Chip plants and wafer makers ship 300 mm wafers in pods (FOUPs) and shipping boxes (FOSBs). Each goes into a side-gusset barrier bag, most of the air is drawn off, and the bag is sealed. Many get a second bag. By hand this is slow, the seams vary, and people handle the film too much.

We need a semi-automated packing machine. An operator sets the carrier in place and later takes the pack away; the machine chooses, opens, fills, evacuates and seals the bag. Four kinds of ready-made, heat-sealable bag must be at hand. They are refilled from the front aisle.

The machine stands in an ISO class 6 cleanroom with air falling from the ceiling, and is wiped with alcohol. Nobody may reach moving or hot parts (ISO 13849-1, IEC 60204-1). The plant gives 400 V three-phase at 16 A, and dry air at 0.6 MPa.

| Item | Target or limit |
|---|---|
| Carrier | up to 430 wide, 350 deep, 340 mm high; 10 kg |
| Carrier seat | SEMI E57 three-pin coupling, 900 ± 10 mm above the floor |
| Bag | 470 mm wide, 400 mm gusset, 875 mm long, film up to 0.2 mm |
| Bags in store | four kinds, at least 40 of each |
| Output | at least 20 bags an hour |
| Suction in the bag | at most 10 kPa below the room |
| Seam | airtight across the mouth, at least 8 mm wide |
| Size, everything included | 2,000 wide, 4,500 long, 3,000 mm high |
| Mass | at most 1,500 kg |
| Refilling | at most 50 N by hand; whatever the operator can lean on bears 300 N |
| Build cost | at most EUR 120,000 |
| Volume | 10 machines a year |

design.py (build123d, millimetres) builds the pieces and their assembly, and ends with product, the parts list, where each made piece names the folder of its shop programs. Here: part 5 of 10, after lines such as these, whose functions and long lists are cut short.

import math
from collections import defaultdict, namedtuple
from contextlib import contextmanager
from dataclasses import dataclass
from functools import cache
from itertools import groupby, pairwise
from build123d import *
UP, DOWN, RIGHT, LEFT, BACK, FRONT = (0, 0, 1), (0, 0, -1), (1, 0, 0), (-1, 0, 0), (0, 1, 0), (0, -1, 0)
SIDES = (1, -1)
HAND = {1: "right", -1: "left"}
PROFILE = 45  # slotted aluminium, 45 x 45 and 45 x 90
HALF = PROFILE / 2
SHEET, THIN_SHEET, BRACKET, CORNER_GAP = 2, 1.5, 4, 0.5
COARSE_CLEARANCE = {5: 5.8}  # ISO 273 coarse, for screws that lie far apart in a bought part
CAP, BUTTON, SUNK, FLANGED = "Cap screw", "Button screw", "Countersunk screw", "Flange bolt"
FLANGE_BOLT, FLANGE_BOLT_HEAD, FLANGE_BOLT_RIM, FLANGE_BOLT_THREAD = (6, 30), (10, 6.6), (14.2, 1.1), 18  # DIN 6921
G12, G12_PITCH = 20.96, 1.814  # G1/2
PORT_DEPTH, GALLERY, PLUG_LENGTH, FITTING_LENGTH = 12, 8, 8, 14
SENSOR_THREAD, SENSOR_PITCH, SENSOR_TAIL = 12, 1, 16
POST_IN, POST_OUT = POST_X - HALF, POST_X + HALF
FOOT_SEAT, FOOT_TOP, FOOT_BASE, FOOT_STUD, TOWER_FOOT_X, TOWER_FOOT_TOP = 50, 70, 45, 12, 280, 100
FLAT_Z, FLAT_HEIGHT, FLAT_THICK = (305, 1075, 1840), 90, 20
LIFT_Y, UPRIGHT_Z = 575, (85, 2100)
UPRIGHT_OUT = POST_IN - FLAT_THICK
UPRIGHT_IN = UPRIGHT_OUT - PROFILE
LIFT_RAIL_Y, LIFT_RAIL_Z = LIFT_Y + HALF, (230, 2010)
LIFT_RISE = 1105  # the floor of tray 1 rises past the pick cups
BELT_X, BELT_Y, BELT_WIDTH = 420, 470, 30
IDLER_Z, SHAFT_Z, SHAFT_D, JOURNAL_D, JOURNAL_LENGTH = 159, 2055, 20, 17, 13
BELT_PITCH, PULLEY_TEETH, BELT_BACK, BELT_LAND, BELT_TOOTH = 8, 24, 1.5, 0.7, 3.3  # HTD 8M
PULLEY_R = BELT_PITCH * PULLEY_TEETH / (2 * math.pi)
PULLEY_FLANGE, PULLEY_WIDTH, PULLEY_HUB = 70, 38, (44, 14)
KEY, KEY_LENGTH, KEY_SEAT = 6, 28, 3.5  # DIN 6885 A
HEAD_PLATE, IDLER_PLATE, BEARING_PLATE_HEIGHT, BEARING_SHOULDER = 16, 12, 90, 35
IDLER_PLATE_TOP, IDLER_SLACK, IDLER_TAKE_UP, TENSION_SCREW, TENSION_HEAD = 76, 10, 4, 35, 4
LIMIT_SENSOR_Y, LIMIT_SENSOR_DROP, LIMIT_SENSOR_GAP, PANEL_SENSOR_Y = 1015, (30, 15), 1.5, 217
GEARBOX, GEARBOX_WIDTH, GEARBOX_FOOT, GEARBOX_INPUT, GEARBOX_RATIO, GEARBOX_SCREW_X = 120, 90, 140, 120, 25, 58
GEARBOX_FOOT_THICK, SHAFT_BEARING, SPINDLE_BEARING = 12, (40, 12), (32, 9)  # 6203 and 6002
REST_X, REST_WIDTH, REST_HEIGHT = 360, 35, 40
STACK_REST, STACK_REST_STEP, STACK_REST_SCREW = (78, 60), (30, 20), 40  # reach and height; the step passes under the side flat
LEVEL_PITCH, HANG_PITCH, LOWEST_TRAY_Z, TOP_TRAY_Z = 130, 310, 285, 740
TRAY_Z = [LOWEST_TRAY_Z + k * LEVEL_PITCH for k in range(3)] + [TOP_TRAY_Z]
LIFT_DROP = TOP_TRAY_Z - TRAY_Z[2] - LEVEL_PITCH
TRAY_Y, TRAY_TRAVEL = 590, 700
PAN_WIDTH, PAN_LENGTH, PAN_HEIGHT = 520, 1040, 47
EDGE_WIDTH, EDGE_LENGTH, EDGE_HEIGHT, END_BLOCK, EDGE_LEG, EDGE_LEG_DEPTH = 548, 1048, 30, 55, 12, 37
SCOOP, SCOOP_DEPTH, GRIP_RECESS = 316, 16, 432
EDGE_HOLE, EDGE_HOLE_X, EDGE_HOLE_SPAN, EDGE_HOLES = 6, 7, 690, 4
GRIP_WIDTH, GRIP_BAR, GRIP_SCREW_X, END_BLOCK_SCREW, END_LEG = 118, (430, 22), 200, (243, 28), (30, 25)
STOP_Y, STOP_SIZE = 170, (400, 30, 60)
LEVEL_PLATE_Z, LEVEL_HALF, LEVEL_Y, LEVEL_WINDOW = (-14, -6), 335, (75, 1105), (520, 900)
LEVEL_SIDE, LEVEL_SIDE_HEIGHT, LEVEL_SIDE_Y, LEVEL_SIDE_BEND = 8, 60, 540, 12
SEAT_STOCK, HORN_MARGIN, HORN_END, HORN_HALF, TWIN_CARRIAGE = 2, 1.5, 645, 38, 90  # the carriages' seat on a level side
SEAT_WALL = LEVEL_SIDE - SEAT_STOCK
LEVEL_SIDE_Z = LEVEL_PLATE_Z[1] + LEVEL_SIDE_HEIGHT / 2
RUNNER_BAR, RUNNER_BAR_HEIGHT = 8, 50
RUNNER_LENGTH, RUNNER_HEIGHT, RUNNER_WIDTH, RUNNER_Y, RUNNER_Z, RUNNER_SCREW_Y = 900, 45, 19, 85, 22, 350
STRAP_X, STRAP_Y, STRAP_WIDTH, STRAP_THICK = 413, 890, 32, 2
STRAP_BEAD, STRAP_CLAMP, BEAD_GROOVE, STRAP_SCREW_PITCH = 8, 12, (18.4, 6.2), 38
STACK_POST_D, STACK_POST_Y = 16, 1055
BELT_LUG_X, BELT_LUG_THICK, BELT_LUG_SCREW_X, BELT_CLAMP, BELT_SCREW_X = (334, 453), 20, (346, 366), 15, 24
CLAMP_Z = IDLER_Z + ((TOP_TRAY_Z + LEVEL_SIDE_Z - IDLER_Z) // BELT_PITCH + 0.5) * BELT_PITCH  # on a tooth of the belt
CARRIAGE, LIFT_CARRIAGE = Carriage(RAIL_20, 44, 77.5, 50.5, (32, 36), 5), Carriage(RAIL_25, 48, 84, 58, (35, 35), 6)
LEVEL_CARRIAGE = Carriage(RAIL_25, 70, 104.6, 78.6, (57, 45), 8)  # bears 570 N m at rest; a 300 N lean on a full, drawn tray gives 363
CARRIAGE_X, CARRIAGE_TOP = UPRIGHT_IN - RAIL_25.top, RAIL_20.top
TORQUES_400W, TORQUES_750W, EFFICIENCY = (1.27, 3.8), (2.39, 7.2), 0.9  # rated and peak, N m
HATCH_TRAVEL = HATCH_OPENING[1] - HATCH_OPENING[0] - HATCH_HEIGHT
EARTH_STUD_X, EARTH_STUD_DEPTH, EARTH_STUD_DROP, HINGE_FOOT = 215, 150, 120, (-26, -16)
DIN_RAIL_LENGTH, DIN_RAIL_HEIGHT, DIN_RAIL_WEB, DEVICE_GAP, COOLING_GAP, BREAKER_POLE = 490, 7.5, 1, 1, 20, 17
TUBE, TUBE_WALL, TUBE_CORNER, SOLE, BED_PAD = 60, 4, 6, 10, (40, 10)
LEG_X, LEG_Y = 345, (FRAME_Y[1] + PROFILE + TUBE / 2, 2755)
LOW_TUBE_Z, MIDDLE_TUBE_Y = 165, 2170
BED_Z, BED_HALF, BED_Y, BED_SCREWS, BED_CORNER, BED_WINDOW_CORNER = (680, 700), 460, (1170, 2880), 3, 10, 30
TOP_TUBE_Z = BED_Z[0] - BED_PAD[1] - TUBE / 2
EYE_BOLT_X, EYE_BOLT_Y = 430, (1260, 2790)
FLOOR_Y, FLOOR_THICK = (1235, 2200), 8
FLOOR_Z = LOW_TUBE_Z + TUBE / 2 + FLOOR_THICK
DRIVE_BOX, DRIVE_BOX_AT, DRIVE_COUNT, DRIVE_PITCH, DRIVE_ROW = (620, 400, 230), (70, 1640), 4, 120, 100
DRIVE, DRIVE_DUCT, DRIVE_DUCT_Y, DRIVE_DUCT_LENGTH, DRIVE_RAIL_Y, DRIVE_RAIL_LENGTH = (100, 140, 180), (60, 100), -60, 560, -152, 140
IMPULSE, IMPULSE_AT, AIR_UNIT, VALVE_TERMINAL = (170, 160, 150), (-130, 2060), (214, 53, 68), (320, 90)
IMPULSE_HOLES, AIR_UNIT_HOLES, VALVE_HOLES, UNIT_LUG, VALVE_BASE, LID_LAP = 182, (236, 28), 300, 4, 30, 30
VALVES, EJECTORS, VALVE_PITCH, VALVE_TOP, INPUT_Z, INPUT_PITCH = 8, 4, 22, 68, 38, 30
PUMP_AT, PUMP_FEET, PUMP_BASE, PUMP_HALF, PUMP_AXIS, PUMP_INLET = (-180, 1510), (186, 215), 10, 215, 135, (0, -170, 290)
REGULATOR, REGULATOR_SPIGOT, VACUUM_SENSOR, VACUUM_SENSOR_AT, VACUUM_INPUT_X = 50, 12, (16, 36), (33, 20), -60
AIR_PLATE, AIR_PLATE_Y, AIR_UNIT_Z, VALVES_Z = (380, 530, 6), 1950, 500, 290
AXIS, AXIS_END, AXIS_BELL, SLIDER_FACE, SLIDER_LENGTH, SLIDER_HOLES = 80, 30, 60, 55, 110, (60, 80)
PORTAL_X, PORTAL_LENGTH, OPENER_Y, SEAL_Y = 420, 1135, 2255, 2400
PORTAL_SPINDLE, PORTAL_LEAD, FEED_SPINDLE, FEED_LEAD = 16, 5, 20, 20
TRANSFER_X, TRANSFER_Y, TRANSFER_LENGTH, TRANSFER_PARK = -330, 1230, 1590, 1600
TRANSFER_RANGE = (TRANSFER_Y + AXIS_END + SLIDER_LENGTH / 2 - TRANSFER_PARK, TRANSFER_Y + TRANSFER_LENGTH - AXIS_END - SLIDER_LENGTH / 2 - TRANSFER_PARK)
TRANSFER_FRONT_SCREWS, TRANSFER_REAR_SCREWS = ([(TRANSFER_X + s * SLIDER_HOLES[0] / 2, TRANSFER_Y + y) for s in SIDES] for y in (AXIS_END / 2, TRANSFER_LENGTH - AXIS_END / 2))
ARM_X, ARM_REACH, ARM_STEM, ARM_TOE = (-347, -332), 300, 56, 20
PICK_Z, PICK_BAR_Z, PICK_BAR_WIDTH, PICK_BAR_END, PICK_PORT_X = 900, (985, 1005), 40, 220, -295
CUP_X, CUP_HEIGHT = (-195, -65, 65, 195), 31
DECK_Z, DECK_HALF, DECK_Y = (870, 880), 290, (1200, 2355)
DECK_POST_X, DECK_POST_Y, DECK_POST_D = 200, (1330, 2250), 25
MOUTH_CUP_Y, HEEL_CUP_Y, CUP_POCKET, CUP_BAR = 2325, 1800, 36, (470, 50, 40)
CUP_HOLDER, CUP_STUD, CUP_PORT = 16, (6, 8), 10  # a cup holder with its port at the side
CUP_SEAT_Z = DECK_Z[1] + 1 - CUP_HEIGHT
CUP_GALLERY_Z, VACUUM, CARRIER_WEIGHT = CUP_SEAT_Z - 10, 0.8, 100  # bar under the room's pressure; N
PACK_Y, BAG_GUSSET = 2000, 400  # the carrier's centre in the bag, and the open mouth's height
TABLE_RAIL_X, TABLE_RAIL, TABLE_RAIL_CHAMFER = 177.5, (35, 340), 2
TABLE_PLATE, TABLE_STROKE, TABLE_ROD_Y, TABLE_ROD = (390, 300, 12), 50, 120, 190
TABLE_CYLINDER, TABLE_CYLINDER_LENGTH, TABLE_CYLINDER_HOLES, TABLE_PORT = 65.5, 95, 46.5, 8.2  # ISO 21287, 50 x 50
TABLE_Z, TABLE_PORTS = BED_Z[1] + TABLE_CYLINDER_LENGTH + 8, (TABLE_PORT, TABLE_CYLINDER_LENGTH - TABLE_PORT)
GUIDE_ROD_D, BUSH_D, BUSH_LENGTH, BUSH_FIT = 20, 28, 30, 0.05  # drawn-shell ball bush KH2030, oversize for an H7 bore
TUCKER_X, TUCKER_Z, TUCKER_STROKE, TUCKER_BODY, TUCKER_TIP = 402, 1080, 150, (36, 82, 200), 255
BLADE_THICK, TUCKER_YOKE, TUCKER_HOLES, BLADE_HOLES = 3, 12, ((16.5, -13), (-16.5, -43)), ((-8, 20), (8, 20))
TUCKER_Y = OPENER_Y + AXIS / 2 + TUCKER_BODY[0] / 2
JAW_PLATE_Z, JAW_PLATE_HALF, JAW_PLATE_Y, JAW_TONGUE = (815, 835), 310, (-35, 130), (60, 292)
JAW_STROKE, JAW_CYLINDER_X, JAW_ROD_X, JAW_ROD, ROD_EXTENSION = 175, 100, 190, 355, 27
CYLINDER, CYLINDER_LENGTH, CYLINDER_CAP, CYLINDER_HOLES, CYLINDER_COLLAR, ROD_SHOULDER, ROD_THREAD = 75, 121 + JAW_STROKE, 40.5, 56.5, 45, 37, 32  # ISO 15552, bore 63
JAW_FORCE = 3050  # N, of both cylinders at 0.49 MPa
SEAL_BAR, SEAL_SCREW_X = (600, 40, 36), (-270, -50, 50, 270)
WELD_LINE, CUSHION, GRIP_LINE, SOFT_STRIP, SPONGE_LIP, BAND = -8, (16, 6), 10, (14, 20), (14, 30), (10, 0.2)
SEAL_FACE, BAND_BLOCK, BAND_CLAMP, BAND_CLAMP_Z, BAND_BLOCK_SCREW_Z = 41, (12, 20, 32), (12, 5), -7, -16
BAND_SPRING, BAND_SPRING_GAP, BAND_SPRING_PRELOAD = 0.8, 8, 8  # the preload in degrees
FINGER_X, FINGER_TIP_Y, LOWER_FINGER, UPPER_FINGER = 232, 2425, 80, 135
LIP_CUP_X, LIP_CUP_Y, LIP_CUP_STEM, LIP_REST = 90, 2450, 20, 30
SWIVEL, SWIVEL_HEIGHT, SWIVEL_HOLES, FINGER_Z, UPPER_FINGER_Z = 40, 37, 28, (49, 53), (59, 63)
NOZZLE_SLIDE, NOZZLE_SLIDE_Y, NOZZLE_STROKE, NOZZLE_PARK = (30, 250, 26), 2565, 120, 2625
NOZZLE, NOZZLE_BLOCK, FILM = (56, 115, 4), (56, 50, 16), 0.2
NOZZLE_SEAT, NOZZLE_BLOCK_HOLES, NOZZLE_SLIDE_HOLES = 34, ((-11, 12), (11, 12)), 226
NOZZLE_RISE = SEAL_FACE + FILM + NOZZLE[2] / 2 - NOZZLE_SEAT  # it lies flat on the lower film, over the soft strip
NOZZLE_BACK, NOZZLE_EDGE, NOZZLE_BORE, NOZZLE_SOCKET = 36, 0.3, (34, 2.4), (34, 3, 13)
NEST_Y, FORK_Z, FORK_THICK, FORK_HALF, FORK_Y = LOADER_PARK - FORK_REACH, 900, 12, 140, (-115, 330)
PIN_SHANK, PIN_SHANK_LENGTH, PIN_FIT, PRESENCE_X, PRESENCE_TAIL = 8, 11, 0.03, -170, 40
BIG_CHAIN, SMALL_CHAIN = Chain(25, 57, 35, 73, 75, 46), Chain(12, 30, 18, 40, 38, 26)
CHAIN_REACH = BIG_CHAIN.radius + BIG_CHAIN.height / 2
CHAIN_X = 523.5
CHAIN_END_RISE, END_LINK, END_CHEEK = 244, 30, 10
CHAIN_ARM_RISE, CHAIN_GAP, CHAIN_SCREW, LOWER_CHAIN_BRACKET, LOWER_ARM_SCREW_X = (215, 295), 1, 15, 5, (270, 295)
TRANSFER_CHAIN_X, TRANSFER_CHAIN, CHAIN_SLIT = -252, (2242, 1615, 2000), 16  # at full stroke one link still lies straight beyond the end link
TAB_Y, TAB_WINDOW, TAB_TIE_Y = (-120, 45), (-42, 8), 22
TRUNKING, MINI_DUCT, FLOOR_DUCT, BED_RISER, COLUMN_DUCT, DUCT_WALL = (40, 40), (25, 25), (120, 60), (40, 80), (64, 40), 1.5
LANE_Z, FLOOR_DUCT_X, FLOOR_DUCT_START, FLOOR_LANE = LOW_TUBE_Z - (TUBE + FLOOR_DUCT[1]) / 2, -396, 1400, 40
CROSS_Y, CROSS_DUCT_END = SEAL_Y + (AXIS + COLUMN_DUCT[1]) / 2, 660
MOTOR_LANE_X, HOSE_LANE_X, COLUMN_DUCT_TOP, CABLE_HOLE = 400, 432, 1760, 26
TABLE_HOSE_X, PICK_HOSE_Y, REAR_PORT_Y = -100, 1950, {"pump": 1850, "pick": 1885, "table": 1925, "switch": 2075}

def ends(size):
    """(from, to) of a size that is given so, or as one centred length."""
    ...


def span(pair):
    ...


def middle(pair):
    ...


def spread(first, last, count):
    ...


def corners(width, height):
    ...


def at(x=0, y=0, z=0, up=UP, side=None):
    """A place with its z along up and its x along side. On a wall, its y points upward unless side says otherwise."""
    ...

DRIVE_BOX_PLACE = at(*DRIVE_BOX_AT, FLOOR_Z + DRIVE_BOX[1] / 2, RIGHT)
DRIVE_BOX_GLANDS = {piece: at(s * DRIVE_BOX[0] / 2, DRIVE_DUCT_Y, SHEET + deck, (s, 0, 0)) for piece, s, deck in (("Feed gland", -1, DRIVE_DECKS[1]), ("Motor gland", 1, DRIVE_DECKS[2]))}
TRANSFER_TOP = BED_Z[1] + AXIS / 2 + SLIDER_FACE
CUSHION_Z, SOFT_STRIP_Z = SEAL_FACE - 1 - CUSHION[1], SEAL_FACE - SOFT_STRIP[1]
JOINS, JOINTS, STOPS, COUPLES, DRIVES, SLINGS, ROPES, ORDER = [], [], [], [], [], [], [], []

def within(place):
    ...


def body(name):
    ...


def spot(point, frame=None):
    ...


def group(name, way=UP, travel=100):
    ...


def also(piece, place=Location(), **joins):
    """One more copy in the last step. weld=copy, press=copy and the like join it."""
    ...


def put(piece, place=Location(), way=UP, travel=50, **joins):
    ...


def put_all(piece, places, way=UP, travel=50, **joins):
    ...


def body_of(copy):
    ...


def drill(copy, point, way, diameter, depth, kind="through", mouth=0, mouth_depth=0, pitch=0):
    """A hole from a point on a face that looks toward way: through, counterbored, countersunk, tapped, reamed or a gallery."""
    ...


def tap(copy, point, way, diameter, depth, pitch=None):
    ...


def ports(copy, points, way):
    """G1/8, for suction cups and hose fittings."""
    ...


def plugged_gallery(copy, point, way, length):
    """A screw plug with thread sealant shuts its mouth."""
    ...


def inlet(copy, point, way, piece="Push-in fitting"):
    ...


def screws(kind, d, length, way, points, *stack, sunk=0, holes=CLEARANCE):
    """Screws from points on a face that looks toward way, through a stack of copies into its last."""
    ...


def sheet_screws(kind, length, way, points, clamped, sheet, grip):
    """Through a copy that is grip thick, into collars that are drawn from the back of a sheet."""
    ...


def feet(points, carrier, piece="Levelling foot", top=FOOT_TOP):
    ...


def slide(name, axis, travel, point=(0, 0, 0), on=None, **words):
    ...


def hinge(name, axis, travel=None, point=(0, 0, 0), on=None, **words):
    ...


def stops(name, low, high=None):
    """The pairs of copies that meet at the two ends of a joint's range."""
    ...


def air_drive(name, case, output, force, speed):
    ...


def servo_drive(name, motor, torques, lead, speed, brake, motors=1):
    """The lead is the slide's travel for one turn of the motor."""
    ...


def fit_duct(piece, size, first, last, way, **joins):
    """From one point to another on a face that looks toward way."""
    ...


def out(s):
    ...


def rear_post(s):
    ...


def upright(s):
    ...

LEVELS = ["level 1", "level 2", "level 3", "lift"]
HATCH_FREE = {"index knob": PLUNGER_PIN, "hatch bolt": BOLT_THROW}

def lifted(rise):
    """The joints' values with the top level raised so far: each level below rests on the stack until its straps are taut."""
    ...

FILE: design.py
def lay_out_lift():
    beam_y, centre = LIFT_Y - HALF, (0, BELT_Y, SHAFT_Z)
    stack_z, rest_z = LOWEST_TRAY_Z + LEVEL_PLATE_Z[0], TOP_TRAY_Z + LIFT_RISE + LEVEL_PLATE_Z[1] + LEVEL_SIDE_HEIGHT + REST_HEIGHT / 2
    guide = (CARRIAGE_X, LIFT_RAIL_Y, TOP_TRAY_Z)
    slide("lift", UP, [-LIFT_DROP, LIFT_RISE], guide, after={"level 3": LIFT_DROP})
    slide("level 3", UP, [LEVEL_PITCH + LIFT_DROP - HANG_PITCH, LIFT_DROP], guide, "lift", after={"lift": HANG_PITCH}, holds_by="load")
    for k in (1, 0):
        slide(LEVELS[k], UP, [LEVEL_PITCH - HANG_PITCH, 0], guide, LEVELS[k + 1], after={"lift": HANG_PITCH}, holds_by="load")
    for s in SIDES:
        put("Lift rail", at(s * UPRIGHT_IN, LIFT_RAIL_Y, middle(LIFT_RAIL_Z), out(-s)), UP, span(UPRIGHT_Z), clamp=upright(s))
        for level, z in zip(LEVELS, TRAY_Z):
            with body(level):
                put("Lift carriage" if level == "lift" else "Level carriage", at(s * UPRIGHT_IN, LIFT_RAIL_Y, z + LEVEL_SIDE_Z, out(-s)), UP, UPRIGHT_Z[1] - z + 50)
        with body("lift"):  # the straps pull 390 behind the belts: two carriages a side take those 230 N m as 2.6 kN each
            put("Lift carriage", at(s * UPRIGHT_IN, LIFT_RAIL_Y, TOP_TRAY_Z + LEVEL_SIDE_Z + TWIN_CARRIAGE, out(-s), (0, s, 0)), UP, UPRIGHT_Z[1] - TOP_TRAY_Z)
        rest = put("Level rest", at(s * UPRIGHT_IN, beam_y, rest_z, out(-s)), out(-s))
        screws(CAP, 8, 55, out(-s), [(s * REST_X, beam_y, rest_z)], rest, upright(s), sunk=20)
        rest = put("Stack rest", at(s * POST_IN, STACK_POST_Y, stack_z, (0, s, 0)), out(-s))
        screws(CAP, 8, 90, out(-s), [(s * (POST_IN - STACK_REST[0]), STACK_POST_Y, stack_z - STACK_REST_SCREW)], rest, rear_post(s), sunk=18)
    beam = put("Head beam", at(-UPRIGHT_IN, beam_y, SHAFT_Z, RIGHT), UP, 100)
    case = put("Lift gearbox", at(*centre), FRONT)
    with hinge("lift shaft", RIGHT, point=centre):
        sleeve = also("Gearbox sleeve", at(*centre, RIGHT))
    flange = at(0, BELT_Y, SHAFT_Z + GEARBOX_INPUT, DOWN, BACK)
    motor = also("Lift motor", flange)
    with hinge("lift motor", UP, point=centre):
        rotor = also("Lift motor rotor", flange)
    screws(CAP, 8, 35, FRONT, [(x, BELT_Y + GEARBOX / 2 - GEARBOX_FOOT_THICK, SHAFT_Z + z) for x, z in corners(2 * GEARBOX_SCREW_X, PROFILE)], case, beam)
    key_z = SHAFT_Z + SHAFT_D / 2 - KEY_SEAT
    with body("lift shaft"), group("keyed shaft", RIGHT, 600):
        shaft = put("Lift shaft", at(*centre, RIGHT))
        put("Shaft key", at(0, BELT_Y, key_z))
    for s in SIDES:
        with body("lift shaft"):
            put("Shaft key", at(s * BELT_X, BELT_Y, key_z))
            pulley = put("Drive pulley", at(s * BELT_X, BELT_Y, SHAFT_Z, out(-s)), out(s), 100)
            hub_x = s * (BELT_X - (PULLEY_WIDTH + PULLEY_HUB[1]) / 2)
            tap(pulley, (hub_x, BELT_Y, SHAFT_Z - PULLEY_HUB[0] / 2), DOWN, 6, (PULLEY_HUB[0] - SHAFT_D) / 2 + 1)
            put("Set screw", at(hub_x, BELT_Y, SHAFT_Z - SHAFT_D / 2 - 10, DOWN), DOWN, 15)
        with within(at(s * UPRIGHT_OUT, BELT_Y, IDLER_Z, out(s), BACK)):
            with group(f"idler {HAND[s]}", travel=150):
                pin = put("Idler pin", at(up=DOWN))
                with hinge(f"idler {HAND[s]}", (0, 0, s)):
                    idler = put("Idler pulley", at(z=BELT_X - UPRIGHT_OUT), travel=60)
                put("Idler spacer", at(up=DOWN))
                carrier = put("Idler plate", at(z=IDLER_PLATE * (s < 0), up=(0, 0, s)))
                screws(CAP, 8, 30, UP, [(0, 0, IDLER_PLATE)], carrier, pin)
                upward, flat_y = (0, s, 0), FLAT_Z[0] - FLAT_HEIGHT / 2 - IDLER_Z
                tap(carrier, (0, s * flat_y, IDLER_PLATE / 2), upward, 6, TENSION_HEAD + TENSION_SCREW + IDLER_SLACK + 1)
                put("Tension screw", at(0, s * (flat_y - TENSION_HEAD), IDLER_PLATE / 2, upward), upward)  # jacks the plate down from the side flat
            screws(CAP, 8, 35, UP, [(LIFT_Y - BELT_Y + x, 0, IDLER_PLATE) for x in ends(PROFILE)], upright(s))
        belt = put("Lift belt", at(s * BELT_X - BELT_WIDTH / 2, BELT_Y, IDLER_Z, RIGHT), "wound")
        with within(at(s * UPRIGHT_OUT, BELT_Y, SHAFT_Z, out(s), BACK)):
            with group(f"head bearing {HAND[s]}"):
                carrier = put("Head plate")
                put("Shaft bearing outer", way=DOWN)
                with body("lift shaft"):
                    also("Shaft bearing inner", press=shaft)
            screws(CAP, 8, 80, UP, [(beam_y - BELT_Y, y, HEAD_PLATE) for y in ends(PROFILE)], carrier, upright(s), beam)
            screws(CAP, 8, 40, UP, [(LIFT_RAIL_Y - BELT_Y, 0, HEAD_PLATE)], carrier, upright(s))
        COUPLES.append({"follows": f"idler {HAND[s]}", "drive": "lift shaft", "between": [idler, pulley], "belt": belt})
    for k, drop in zip((0, 2), LIMIT_SENSOR_DROP):
        point = (-POST_IN, LIMIT_SENSOR_Y, FLAT_Z[k] - drop)
        tap(f"Side flat-{k + 4}", point, LEFT, SENSOR_THREAD, FLAT_THICK, SENSOR_PITCH)
        put("Limit sensor", at(*point, LEFT), LEFT, 60)  # the stack is down; the top level nears its stop
        for s, first in zip(SIDES, (1, 4)):
            tap(f"Side flat-{k + first}", (s * POST_IN, PANEL_SENSOR_Y, FLAT_Z[k]), out(s), SENSOR_THREAD, FLAT_THICK, SENSOR_PITCH)
            put("Panel sensor", at(s * UPRIGHT_OUT, PANEL_SENSOR_Y, FLAT_Z[k], out(-s)), out(-s), 70)
    for k in (2, 1):
        COUPLES.insert(0, {"follows": "lift shaft", "drive": "lift", "ratio": 360 / (PULLEY_TEETH * BELT_PITCH), "between": [f"Drive pulley-{k}", f"Belt clamp-{k}"], "belt": f"Lift belt-{k}"})
    COUPLES.append({"follows": "lift motor", "drive": "lift shaft", "ratio": GEARBOX_RATIO, "between": [rotor, sleeve], "unit": True})
    servo_drive("lift", [motor, rotor], TORQUES_750W, PULLEY_TEETH * BELT_PITCH / GEARBOX_RATIO, 300, True)


def lay_out_tray(runners):
    """In the level's frame, on its two runner slides."""
    wall_x, wall_y = PAN_WIDTH / 2 - THIN_SHEET, PAN_LENGTH / 2 - THIN_SHEET
    tray = put("Tray pan")
    put("Bag stop", at(0, STOP_Y - TRAY_Y, THIN_SHEET), rests=tray)
    for s in SIDES:
        with within(at(side=out(s))):
            edge = put("Side block", at(wall_x, 0, PAN_HEIGHT))
            for y in spread(*ends(EDGE_HOLE_SPAN), EDGE_HOLES):
                drill(edge, (wall_x + EDGE_HOLE_X, y, PAN_HEIGHT + EDGE_HEIGHT), UP, EDGE_HOLE, EDGE_HEIGHT)
            screws(SUNK, 5, 20, LEFT, [(wall_x - EDGE_LEG, y, RUNNER_Z) for y in (-RUNNER_SCREW_Y, RUNNER_SCREW_Y)], edge, tray, runners[s], holes=COARSE_CLEARANCE)
    grip = put("Tray grip", at(0, GRIP_BAR[1] - wall_y, PAN_HEIGHT))
    end = put("End block", at(0, -wall_y, PAN_HEIGHT))
    screws(BUTTON, 5, 16, FRONT, [(s * END_BLOCK_SCREW[0], -PAN_LENGTH / 2, END_BLOCK_SCREW[1]) for s in SIDES], tray, end)
    for x, top in ((-GRIP_SCREW_X, EDGE_HEIGHT), (0, EDGE_HEIGHT - SCOOP_DEPTH), (GRIP_SCREW_X, EDGE_HEIGHT)):
        screws(CAP, 5, 8, UP, [(x, GRIP_BAR[1] - wall_y, PAN_HEIGHT + top)], end, grip, sunk=top - 8)


def lay_out_levels():
    floor, bar_x, runner_y = LEVEL_PLATE_Z[1], PAN_WIDTH / 2 + RUNNER_WIDTH, RUNNER_Y - TRAY_Y
    plates, sides, posts = {}, {}, {}
    for k, (level, z) in enumerate(zip(LEVELS, TRAY_Z)):
        with body(level), within(at(0, TRAY_Y, z)):
            tray, runners = f"tray {k + 1}", {}
            slide(tray, FRONT, [0, TRAY_TRAVEL], after={**HATCH_FREE, "hatch": HATCH_TRAVEL, **lifted((3 - k) * HANG_PITCH)})
            with group(f"magazine level {k + 1}", BACK, 1200):
                plates[k] = put("Level plate" if k < 3 else "Top level plate", at(z=LEVEL_PLATE_Z[0]))
                for s in SIDES:
                    sides[k, s] = put("Level side" if k < 3 else f"Top level side {HAND[s]}", at(s * CARRIAGE_X, STRAP_Y - TRAY_Y, LEVEL_SIDE_Z, (0, 0, s), out(s)), weld=plates[k])
                    if k < 3:
                        posts[k] = put("Stack post", at(s * STRAP_X, STACK_POST_Y - TRAY_Y, floor), weld=plates[k])
                bars = put_all("Runner bar", [at(s * bar_x, runner_y + RUNNER_LENGTH / 2, floor + RUNNER_BAR_HEIGHT / 2, out(s)) for s in SIDES], weld=plates[k])
                for s, bar in zip(SIDES, bars):
                    place = at(s * PAN_WIDTH / 2, runner_y, RUNNER_Z, BACK, out(s))
                    track = put("Runner track", place)
                    with body(tray):
                        runners[s] = also("Runner slide", place)
                    screws(CAP, 5, 12, out(s), [(s * (bar_x + RUNNER_BAR), runner_y + RUNNER_LENGTH / 2 + y, RUNNER_Z) for y in (-RUNNER_SCREW_Y, RUNNER_SCREW_Y)], bar, track, holes=COARSE_CLEARANCE)
                stops(tray, [runners[s], track])
                with body(tray):
                    lay_out_tray(runners)
            size = LEVEL_CARRIAGE if k < 3 else LIFT_CARRIAGE
            for n, s in enumerate(SIDES):
                for twin, runner in enumerate([f"Level carriage-{3 * n + k + 1}"] if k < 3 else [f"Lift carriage-{2 * n + m}" for m in (1, 2)]):
                    points = [(s * (CARRIAGE_X - SEAT_WALL), LIFT_RAIL_Y - TRAY_Y + a, LEVEL_SIDE_Z + twin * TWIN_CARRIAGE + b) for a, b in corners(*size.holes)]
                    screws(CAP, size.screw, 2 * size.screw, out(-s), points, sides[k, s], runner)
    for s in SIDES:
        straps = []
        for k in range(3):
            with body(LEVELS[k]):
                straps.append(put("Strap" if k < 2 else "Top strap", at(s * STRAP_X, STRAP_Y, TRAY_Z[k] + floor + LEVEL_SIDE_HEIGHT), FRONT))
            SLINGS.append([straps[k], LEVELS[k], LEVELS[k + 1]])
        for k, (level, z) in enumerate(zip(LEVELS, TRAY_Z)):
            with body(level), within(at(s * STRAP_X, STRAP_Y - STRAP_THICK, z + LEVEL_SIDE_Z, FRONT)):
                clamp = put("Strap clamp", travel=20)
                for gap, y in zip((k - 1, min(k, 2)), ends(STRAP_SCREW_PITCH)):
                    if gap >= 0:
                        screws(CAP, 5, 20, UP, [(0, y, STRAP_CLAMP)], clamp, straps[gap], sides[k, s])
        with body("lift"), within(at(0, BELT_Y + PULLEY_R, TOP_TRAY_Z)):
            lug_y = BELT_BACK + BELT_LUG_THICK / 2
            lug = put("Belt lug", at(s * BELT_X, lug_y, floor, side=out(s)))
            screws(CAP, 6, 25, DOWN, [(s * x, lug_y, LEVEL_PLATE_Z[0]) for x in BELT_LUG_SCREW_X], plates[3], lug)
            clamp = put("Belt clamp", at(s * BELT_X, BELT_BACK, CLAMP_Z - TOP_TRAY_Z, FRONT), [(0, -BELT_CLAMP, 0), (-2 * s * BELT_WIDTH, 0, 0)])
            screws(CAP, 6, 25, FRONT, [(s * BELT_X + x, BELT_BACK - BELT_CLAMP, CLAMP_Z - TOP_TRAY_Z) for x in (-BELT_SCREW_X, BELT_SCREW_X)], clamp, lug)
    STOPS.append({"joint": "lift", "at": LIFT_RISE, "between": [sides[3, 1], "Level rest-1"]})
    STOPS.extend({"joint": LEVELS[k], "at": LIFT_DROP if k == 2 else 0, "between": [posts[k], plates[k + 1]]} for k in range(3))


def lay_out_station_frame():
    inner = LEG_X - TUBE / 2
    legs, tops, lows, pads, soles = {}, {}, {}, {}, {}
    with group("station frame", BACK):
        for s in SIDES:
            with group(f"station side {HAND[s]}", out(s)):
                tops[s] = put("Top tube", at(s * LEG_X, LEG_Y[0] - TUBE / 2, TOP_TUBE_Z, BACK))
                pads[s] = put("Bed pad", at(s * LEG_X, middle(LEG_Y), BED_Z[0] - BED_PAD[1]), weld=tops[s])
                for piece, y in zip(("Front leg", "Rear leg"), LEG_Y):
                    legs[s, y] = put(piece, at(s * LEG_X, y, FOOT_SEAT + SOLE), DOWN, weld=tops[s])
                    soles[s * LEG_X, y] = put("Leg sole", at(s * LEG_X, y, FOOT_SEAT), DOWN, weld=legs[s, y])
                lows[s] = put("Low tube", at(s * LEG_X, LEG_Y[0] + TUBE / 2, LOW_TUBE_Z, BACK), out(s), 70, weld=[legs[s, y] for y in LEG_Y])
        for y in (*LEG_Y, MIDDLE_TUBE_Y):
            put("Cross tube", at(-inner, y, TOP_TUBE_Z, RIGHT), UP, 70, weld=tops.values())
        for y in LEG_Y:
            put("Cross tube", at(-inner, y, LOW_TUBE_Z, RIGHT), DOWN, 160, weld=[legs[s, y] for s in SIDES])
        under, edge, wall = LOW_TUBE_Z - TUBE / 2, FLOOR_DUCT[0] / 2, LEG_X + TUBE / 2
        fit_duct("Floor duct", FLOOR_DUCT, (FLOOR_DUCT_X, FLOOR_DUCT_START, under), (FLOOR_DUCT_X, CROSS_Y - edge, under), DOWN, weld=lows[-1])
        fit_duct("Cross duct", FLOOR_DUCT, (FLOOR_DUCT_X - edge, CROSS_Y, under), (CROSS_DUCT_END, CROSS_Y, under), DOWN, weld=lows.values())
        for s in SIDES:
            fit_duct(f"Bed riser {HAND[s]}", BED_RISER, (s * wall, CROSS_Y, under), (s * wall, CROSS_Y, BED_Z[0] - 2), out(s), weld=[lows[s], tops[s]])
        put("Earth stud", at(EARTH_STUD_X, LEG_Y[0], LOW_TUBE_Z + TUBE / 2), weld="Cross tube-4")
        for point, sole in soles.items():
            feet([point], sole)
    for s in SIDES:
        screws(CAP, 8, 25, BACK, [(s * LEG_X, LEG_Y[0] + TUBE / 2, FOOT_SEAT + PROFILE + HALF)], legs[s, LEG_Y[0]], "Rear base beam-1", sunk=TUBE - TUBE_WALL)  # the head bears on the far wall
    bed = put("Bed", at(0, SEAL_Y, BED_Z[0]))
    for s in SIDES:
        screws(CAP, 8, 20, UP, [(s * LEG_X, y, BED_Z[1]) for y in spread(*LEG_Y, BED_SCREWS)], bed, pads[s], sunk=9)
        for y in EYE_BOLT_Y:
            tap(bed, (s * EYE_BOLT_X, y, BED_Z[1]), UP, 12, span(BED_Z))
    with within(at(PRESENCE_X, NEST_Y, BED_Z[0])):  # looks up at a carrier on the parked fork
        tap(bed, (0, 0, 0), DOWN, SENSOR_THREAD, span(BED_Z), SENSOR_PITCH)
        put("Presence sensor", way=DOWN)


def lay_out_services():
    floor = put("Service floor", at(0, middle(FLOOR_Y), FLOOR_Z - FLOOR_THICK), RIGHT, 800)
    for s, tube in zip(SIDES, ("Low tube-1", "Low tube-2")):
        screws(BUTTON, 6, 12, UP, [(s * LEG_X, y, FLOOR_Z) for y in (FLOOR_Y[0] + TUBE, FLOOR_Y[1] - TUBE)], floor, tube)
    with within(at(*PUMP_AT, FLOOR_Z, side=LEFT)):
        screws(CAP, 6, 20, UP, [(x, y, PUMP_BASE) for x, y in corners(*PUMP_FEET)], put("Vacuum pump", way=RIGHT, travel=350), floor)
        tap("Vacuum pump-1", PUMP_INLET, UP, G12, REGULATOR_SPIGOT + 3, G12_PITCH)
        put("Vacuum regulator", at(*PUMP_INLET), [(0, 0, REGULATOR_SPIGOT + 3), (350, 0, 0)])
    with within(at(*IMPULSE_AT, FLOOR_Z)):
        screws(BUTTON, 6, 12, UP, [(0, y, UNIT_LUG) for y in ends(IMPULSE_HOLES)], put("Impulse unit", way=BACK, travel=1100), floor)
    with within(DRIVE_BOX_PLACE):
        with group("drive box", travel=350):
            box = put("Drive box")
            rail = put("Terminal rail", at(0, DRIVE_RAIL_Y, SHEET), travel=250, weld=box)
            put("Earth stud", at(DRIVE_RAIL_LENGTH, DRIVE_RAIL_Y, SHEET), travel=250, weld=box)
            put("Drive terminal row", at(0, DRIVE_RAIL_Y, SHEET + DIN_RAIL_HEIGHT), travel=250, snap=rail)
            fit_duct("Drive duct", DRIVE_DUCT, *[(x, DRIVE_DUCT_Y, SHEET) for x in ends(DRIVE_DUCT_LENGTH)], UP, glue=box)
            rail = put("Drive rail", at(0, DRIVE_ROW, SHEET), travel=250, weld=box)
            for x in spread(*ends((DRIVE_COUNT - 1) * DRIVE_PITCH), DRIVE_COUNT):
                put("Servo drive", at(x, DRIVE_ROW, SHEET), travel=250, snap=rail)
            fit_glands(DRIVE_BOX_GLANDS, box)
        screws(BUTTON, 6, 10, BACK, [(x, SHEET - DRIVE_BOX[1] / 2, DRIVE_BOX[2] - 2 * LID_LAP) for x in ends(DRIVE_BOX[0] - 2 * TUBE)], box, floor)
    with within(at(-LEG_X - TUBE / 2 - AIR_PLATE[2], AIR_PLATE_Y, 0, LEFT)):
        board = put("Air plate", at(0, (LOW_TUBE_Z + TOP_TUBE_Z) / 2, -AIR_PLATE[2]))
        for tube, z in (("Low tube-2", LOW_TUBE_Z), ("Top tube-2", TOP_TUBE_Z)):
            screws(BUTTON, 6, 12, UP, [(x, z, 0) for x in ends(AIR_PLATE[0] - TUBE)], board, tube)
        screws(CAP, 5, 10, UP, [(x, AIR_UNIT_Z + y, UNIT_LUG) for x, y in zip(*map(ends, AIR_UNIT_HOLES))], put("Air service unit", at(0, AIR_UNIT_Z)), board)
        screws(CAP, 5, 30, UP, [(x, VALVES_Z, VALVE_BASE) for x in ends(VALVE_HOLES)], put("Valve terminal", at(0, VALVES_Z)), board, sunk=6)
        with within(at(VACUUM_SENSOR_AT[0], VALVES_Z + VACUUM_SENSOR_AT[1], VALVE_TOP)):
            ports("Valve terminal-1", [(0, 0, 0)], UP)
            put("Vacuum sensor")
        for y in REAR_PORT_Y.values():
            drill(board, (AIR_PLATE_Y - y, VALVES_Z, 0), UP, CABLE_HOLE, AIR_PLATE[2])


def close_drive_box():
    with within(DRIVE_BOX_PLACE):
        lid = put("Drive box lid", at(z=DRIVE_BOX[2] + 2 * SHEET, up=DOWN), travel=120)
        for s in SIDES:
            sheet_screws(BUTTON, 8, out(s), [(s * (DRIVE_BOX[0] / 2 + SHEET), 0, DRIVE_BOX[2] - LID_LAP / 2)], lid, "Drive box-1", SHEET)


def fit_glands(places, wall):
    for piece, place in places.items():
        with within(place):
            put(piece, snap=wall)


def fit_axis(kind, name, spindle_name, lead, position, receptacle):
    """A ball screw axis with its motor, whose receptacle looks that way; the slider stands at that position."""
    length = PORTAL_LENGTH if kind == "Portal" else TRANSFER_LENGTH
    housing = put(f"{kind} axis")
    motor = also(f"{kind} motor", at(z=length + AXIS_BELL, up=DOWN, side=tuple(Vector(UP).cross(Vector(receptacle)))))
    with body(name):
        slider = also(f"{kind} slider", at(z=position))
    with hinge(spindle_name, UP):
        spindle = also(f"{kind} spindle")
    COUPLES.append({"follows": spindle_name, "drive": name, "ratio": -360 / lead, "between": [spindle, slider], "unit": True})
    return housing, slider, [motor, spindle]

def lay_out_transfer():
    slide("transfer", BACK, TRANSFER_RANGE, (TRANSFER_X, TRANSFER_PARK, TRANSFER_TOP))
    with within(at(TRANSFER_X, TRANSFER_Y, BED_Z[1] + AXIS / 2, BACK, DOWN)):
        housing, slider, motor = fit_axis("Transfer", "transfer", "transfer spindle", FEED_LEAD, TRANSFER_PARK - TRANSFER_Y, BACK)
    screws(CAP, 6, 30, UP, [(*point, BED_Z[1] + AXIS) for point in TRANSFER_FRONT_SCREWS], housing, "Bed-1", sunk=AXIS - 18)
    screws(FLANGED, *FLANGE_BOLT, DOWN, [(*point, BED_Z[0]) for point in TRANSFER_REAR_SCREWS], housing)  # through the bed's slots
    stops("transfer", [slider, housing])
    servo_drive("transfer", motor, TORQUES_400W, FEED_LEAD, 300, False)
    chain = put("Transfer chain", at(TRANSFER_CHAIN_X, TRANSFER_CHAIN[0], BED_Z[1] + SMALL_CHAIN.radius + SMALL_CHAIN.height / 2, RIGHT, DOWN))
    with body("transfer"):
        link = also("Transfer end link", at(TRANSFER_CHAIN_X, TRANSFER_PARK, TRANSFER_TOP))
    points = [(TRANSFER_CHAIN_X + x, TRANSFER_CHAIN[2] + CHAIN_SCREW, BED_Z[1] + SMALL_CHAIN.height) for x in ends(CHAIN_SCREW)]
    screws(CAP, 5, 12, UP, points, chain, "Bed-1", sunk=(SMALL_CHAIN.height + SMALL_CHAIN.inner_height) / 2)
    with body("transfer"), within(at(y=TRANSFER_PARK)):
        tab = put("Transfer chain tab", at(TRANSFER_X, 0, TRANSFER_TOP))
        screws(CAP, 4, 12, UP, [(TRANSFER_CHAIN_X + x, TAB_Y[1] - END_LINK / 2, TRANSFER_TOP + BRACKET) for x in ends(SMALL_CHAIN.width + END_CHEEK)], tab, link)
        screws(CAP, 5, 12, UP, [(TRANSFER_X + SLIDER_HOLES[0] / 2, y, TRANSFER_TOP + BRACKET) for y in ends(SLIDER_HOLES[1] / 2)], tab, slider)
        arm = put("Transfer arm", at(ARM_X[0], 0, TRANSFER_TOP, RIGHT))
        screws(CAP, 6, 30, UP, [(middle(ARM_X), y, TRANSFER_TOP + ARM_TOE) for y in ends(SLIDER_HOLES[1])], arm, slider)


def lay_out_pick_bar():
    with body("transfer"), within(at(y=TRANSFER_PARK)):
        with group("pick bar", RIGHT):
            bar = put("Pick bar", at(0, -ARM_REACH, PICK_BAR_Z[0]))
            plugged_gallery(bar, (PICK_BAR_END, -ARM_REACH, middle(PICK_BAR_Z)), RIGHT, PICK_BAR_END - PICK_PORT_X)
            inlet(bar, (PICK_PORT_X, -ARM_REACH, PICK_BAR_Z[1]), UP)
            ports(bar, [(x, -ARM_REACH, PICK_BAR_Z[0]) for x in CUP_X], DOWN)
            put_all("Sprung cup", [at(x, -ARM_REACH, PICK_BAR_Z[0]) for x in CUP_X], DOWN, 12)
        screws(CAP, 6, 30, LEFT, [(ARM_X[0], y - ARM_REACH, middle(PICK_BAR_Z)) for y in ends(PICK_BAR_WIDTH / 2)], "Transfer arm-1", bar)


def fit_bushes(points):
    put_all("Ball bush", [at(x, y, middle(BED_Z) - BUSH_LENGTH / 2) for x, y in points], press="Bed-1")


def lay_out_table_and_deck():
    with within(at(y=PACK_Y)):
        fit_bushes([(0, s * TABLE_ROD_Y) for s in SIDES])
        case = put("Table cylinder", at(z=BED_Z[1], side=BACK))
        with slide("table", UP, [0, TABLE_STROKE], (0, 0, TABLE_Z)):
            piston = also("Table piston", at(z=BED_Z[1]))
        screws(CAP, 8, 30, DOWN, [(a, a, BED_Z[0]) for a in ends(TABLE_CYLINDER_HOLES)], "Bed-1", case)
        air_drive("table", case, piston, 1178, 50)
        with body("table"):
            top = TABLE_Z + TABLE_PLATE[2]
            with group("table", travel=TABLE_ROD + 10):
                table = put("Table plate", at(z=TABLE_Z))
                for s in SIDES:
                    screws(SUNK, 8, 25, UP, [(0, s * TABLE_ROD_Y, top)], table, put("Table rod", at(0, s * TABLE_ROD_Y, TABLE_Z - TABLE_ROD), DOWN))
                    screws(CAP, 6, 30, DOWN, [(s * TABLE_RAIL_X, a * TABLE_ROD_Y, TABLE_Z) for a in SIDES], table, put("Table rail", at(s * TABLE_RAIL_X, 0, top)))
            screws(SUNK, 10, 25, UP, [(0, 0, top)], table, piston)  # ISO 21287: M10 in the rod
    for s in SIDES:
        tap("Bed-1", (s * CUP_X[-1], HEEL_CUP_Y, BED_Z[1]), UP, CUP_STUD[0], CUP_STUD[1] + 3)
        put("Heel cup", at(s * CUP_X[-1], HEEL_CUP_Y, BED_Z[1], DOWN, BACK))
    points = [(s * DECK_POST_X, y) for s in SIDES for y in DECK_POST_Y]
    with group("deck", travel=200):
        deck = put("Deck", at(0, PACK_Y, DECK_Z[0]))
        posts = put_all("Deck post", [at(x, y, BED_Z[1]) for x, y in points], DOWN, weld=deck)
        bar = put("Cup bar", at(0, MOUTH_CUP_Y, DECK_Z[0] - CUP_BAR[2]), DOWN)
        screws(SUNK, 8, 25, UP, [(s * middle(CUP_X), MOUTH_CUP_Y, DECK_Z[1]) for s in SIDES], deck, bar)
        mouth = (CUP_BAR[0] / 2, MOUTH_CUP_Y, CUP_GALLERY_Z)
        drill(bar, mouth, RIGHT, GALLERY, mouth[0] - CUP_X[0], "gallery")
        inlet(bar, mouth, RIGHT)
        ports(bar, [(x, MOUTH_CUP_Y, CUP_SEAT_Z) for x in CUP_X], UP)
        put_all("Suction cup", [at(x, MOUTH_CUP_Y, CUP_SEAT_Z, DOWN) for x in CUP_X])
    for post, (x, y) in zip(posts, points):
        screws(CAP, 8, 35, DOWN, [(x, y, BED_Z[0])], "Bed-1", post)


def fit_seal_bar(name, lip):
    """On z = 0, its face toward +z. At each end a screw draws cable lug, band and spring against a brass nut."""
    end, band_z = SEAL_BAR[0] / 2 + BAND_BLOCK[0], CUSHION_Z + CUSHION[1]
    places, springs = [at(s * end, WELD_LINE, band_z, side=out(s)) for s in SIDES], []
    with group(name):
        bar = put("Seal bar")
        put("Seal cushion", at(0, WELD_LINE, CUSHION_Z), glue=bar)
        put(lip, at(0, GRIP_LINE, SOFT_STRIP_Z), glue=bar)
        for place in places:
            with within(place):
                insulator = put("Band block", at(-BAND_BLOCK[0] / 2, 0, -BAND_BLOCK[2]), RIGHT)
                screws(CAP, 4, 16, RIGHT, [(0, 0, BAND_BLOCK_SCREW_Z)], insulator, bar, sunk=5)
                springs.append(put("Band spring", way=RIGHT))
                screws(CAP, 4, 8, DOWN, [(-BAND_BLOCK[0] / 2, 0, -BAND_BLOCK[2] - BAND_SPRING)], springs[-1], insulator)
        band = put("Heater band", at(0, WELD_LINE, band_z))
        for place, spring in zip(places, springs):
            with within(place):
                nut = put("Band nut", at(BAND_SPRING_GAP, 0, BAND_CLAMP_Z, LEFT), FRONT)
                screws(CAP, 4, 8, RIGHT, [(BAND_SPRING_GAP + BAND_SPRING + BAND[1], 0, BAND_CLAMP_Z)], band, spring, nut)
    return bar


def fit_fingers(jaw, piece, length, carrier, thick, shaft_piece="Swivel shaft", seat=FINGER_Z):
    """On the carrier's face at z = 0. They park pointing inward and swing to the front, into the bag's mouth."""
    for s in SIDES:
        with within(at(s * FINGER_X, FINGER_TIP_Y + length - SEAL_Y, side=out(-s))):
            name = f"{jaw} finger {HAND[math.copysign(1, spot((0, 0, 0))[0])]}"
            case = put("Swivel actuator")
            with hinge(name, (0, 0, s), [0, 90]):
                shaft = also(shaft_piece)
                put(piece, at(z=seat[0]), travel=10, press=shaft)
            screws(CAP, 5, thick + 10, DOWN, [(a, a, -thick) for a in ends(SWIVEL_HOLES)], carrier, case)
            DRIVES.append({"joint": name, "by": [case, shaft], "rated": 0.8, "peak": 0.8, "speed": 180, "brake": False})


def lay_out_lower_jaw():
    with within(at(y=SEAL_Y)):
        slide("lower jaw", UP, [0, JAW_STROKE], (0, 0, JAW_PLATE_Z[0]))
        fit_bushes([(s * JAW_ROD_X, 0) for s in SIDES])
        tops = {}
        for s in SIDES:
            x = s * JAW_CYLINDER_X
            case = put("Jaw cylinder", at(x, 0, BED_Z[0]), [(0, 0, -150), (0, 700, 0)])
            with body("lower jaw"):
                piston = also("Jaw piston", at(x, 0, BED_Z[0]))
                tops[x] = put("Rod extension", at(x, 0, BED_Z[0] + ROD_SHOULDER))
                tap(tops[x], (x, 0, BED_Z[0] + ROD_SHOULDER), DOWN, 16, ROD_THREAD + 4, 1.5)
                tops[s * JAW_ROD_X] = put("Jaw rod", at(s * JAW_ROD_X, 0, JAW_PLATE_Z[0] - JAW_ROD), travel=JAW_ROD)
            screws(CAP, 8, 25, UP, [(x + a, b, BED_Z[1]) for a, b in corners(CYLINDER_HOLES, CYLINDER_HOLES)], "Bed-1", case, sunk=9)
        air_drive("lower jaw", case, piston, JAW_FORCE, 150)
        with body("lower jaw"), within(at(z=JAW_PLATE_Z[1])):
            thick = span(JAW_PLATE_Z)
            carrier = put("Jaw plate", at(z=-thick))
            for x, rod in tops.items():
                screws(CAP, 8, 25, UP, [(x, 0, 0)], carrier, rod, sunk=9)
            screws(CAP, 6, 25, DOWN, [(x, 0, -thick) for x in SEAL_SCREW_X], carrier, fit_seal_bar("lower seal bar", "Soft strip"), sunk=7)
            fit_fingers("lower", "Lower finger", LOWER_FINGER, carrier, thick)
            for s in SIDES:
                tap(carrier, (s * LIP_CUP_X, LIP_CUP_Y - SEAL_Y, 0), UP, 6, 13)
                put("Lip rest", at(s * LIP_CUP_X, LIP_CUP_Y - SEAL_Y))
            case = put("Nozzle cylinder", at(y=NOZZLE_SLIDE_Y - SEAL_Y))
            with within(at(y=NOZZLE_PARK - SEAL_Y)), slide("nozzle", FRONT, [0, NOZZLE_STROKE]):
                runner = also("Nozzle carriage")
                with group("nozzle"):
                    holder = put("Nozzle block", at(z=NOZZLE_SEAT))
                    put("Nozzle", at(0, -NOZZLE_BLOCK[1] / 2, NOZZLE_SEAT + NOZZLE_RISE, FRONT), FRONT, 20, weld=holder)  # TIG, tight all round
                outlet = (0, NOZZLE_BLOCK[1] / 2, NOZZLE_SEAT + NOZZLE_BLOCK[2] / 2)
                drill(holder, outlet, BACK, 8, NOZZLE_BLOCK[1] - NOZZLE_SOCKET[2] + 2)
                inlet(holder, outlet, BACK, "Large push-in fitting")
                screws(CAP, 4, 16, UP, [(x, y, NOZZLE_SEAT + NOZZLE_BLOCK[2]) for x, y in NOZZLE_BLOCK_HOLES], holder, runner, sunk=6)
            screws(CAP, 5, 30, UP, [(0, NOZZLE_SLIDE_Y - SEAL_Y + y, NOZZLE_SLIDE[2]) for y in ends(NOZZLE_SLIDE_HOLES)], case, carrier, sunk=6)
            air_drive("nozzle", case, runner, 120, 200)


def fit_chain(piece, heights, near_face, carrier, other, thick, way=BACK):
    """A standing chain between an arm in front of its moving end and a bracket behind its fixed end.
    It is screwed to the carrier, which lies that way, and its end link to the other, which is so thick."""
    (y, z), (link_y, link_z) = [(near_face + 2 * CHAIN_REACH, heights[2]), (near_face, heights[1])][:: way[1]]
    chain = put(piece, at(CHAIN_X, near_face + CHAIN_REACH, heights[0], RIGHT), RIGHT, 100)
    with body_of(other), within(at(CHAIN_X, link_y - way[1] * CHAIN_GAP, link_z, way)):
        screws(BUTTON, 6, 10, DOWN, [(0, END_LINK / 2, -thick)], other, also("Chain end link"))
    screws(CAP, 5, 10, way, [(CHAIN_X + s * CHAIN_SCREW, y + way[1] * BRACKET, z + CHAIN_SCREW) for s in SIDES], carrier, chain)


def fit_tucker(s, column):
    name = f"tucker {HAND[s]}"
    with within(at(s * TUCKER_X, TUCKER_Y, TUCKER_Z, out(-s), BACK)):
        case = put("Tucker cylinder", way=RIGHT)
        with slide(name, UP, [0, TUCKER_STROKE]):
            yoke = also("Tucker yoke")
            screws(CAP, 5, 10, UP, [(x, y, TUCKER_YOKE + BLADE_THICK) for x, y in BLADE_HOLES], put("Tucker blade", at(z=TUCKER_YOKE)), yoke)
        screws(CAP, 5, 30, RIGHT, [(TUCKER_BODY[0] / 2, y, z) for y, z in TUCKER_HOLES], case, column, sunk=16)
    air_drive(name, case, yoke, 188, 200)
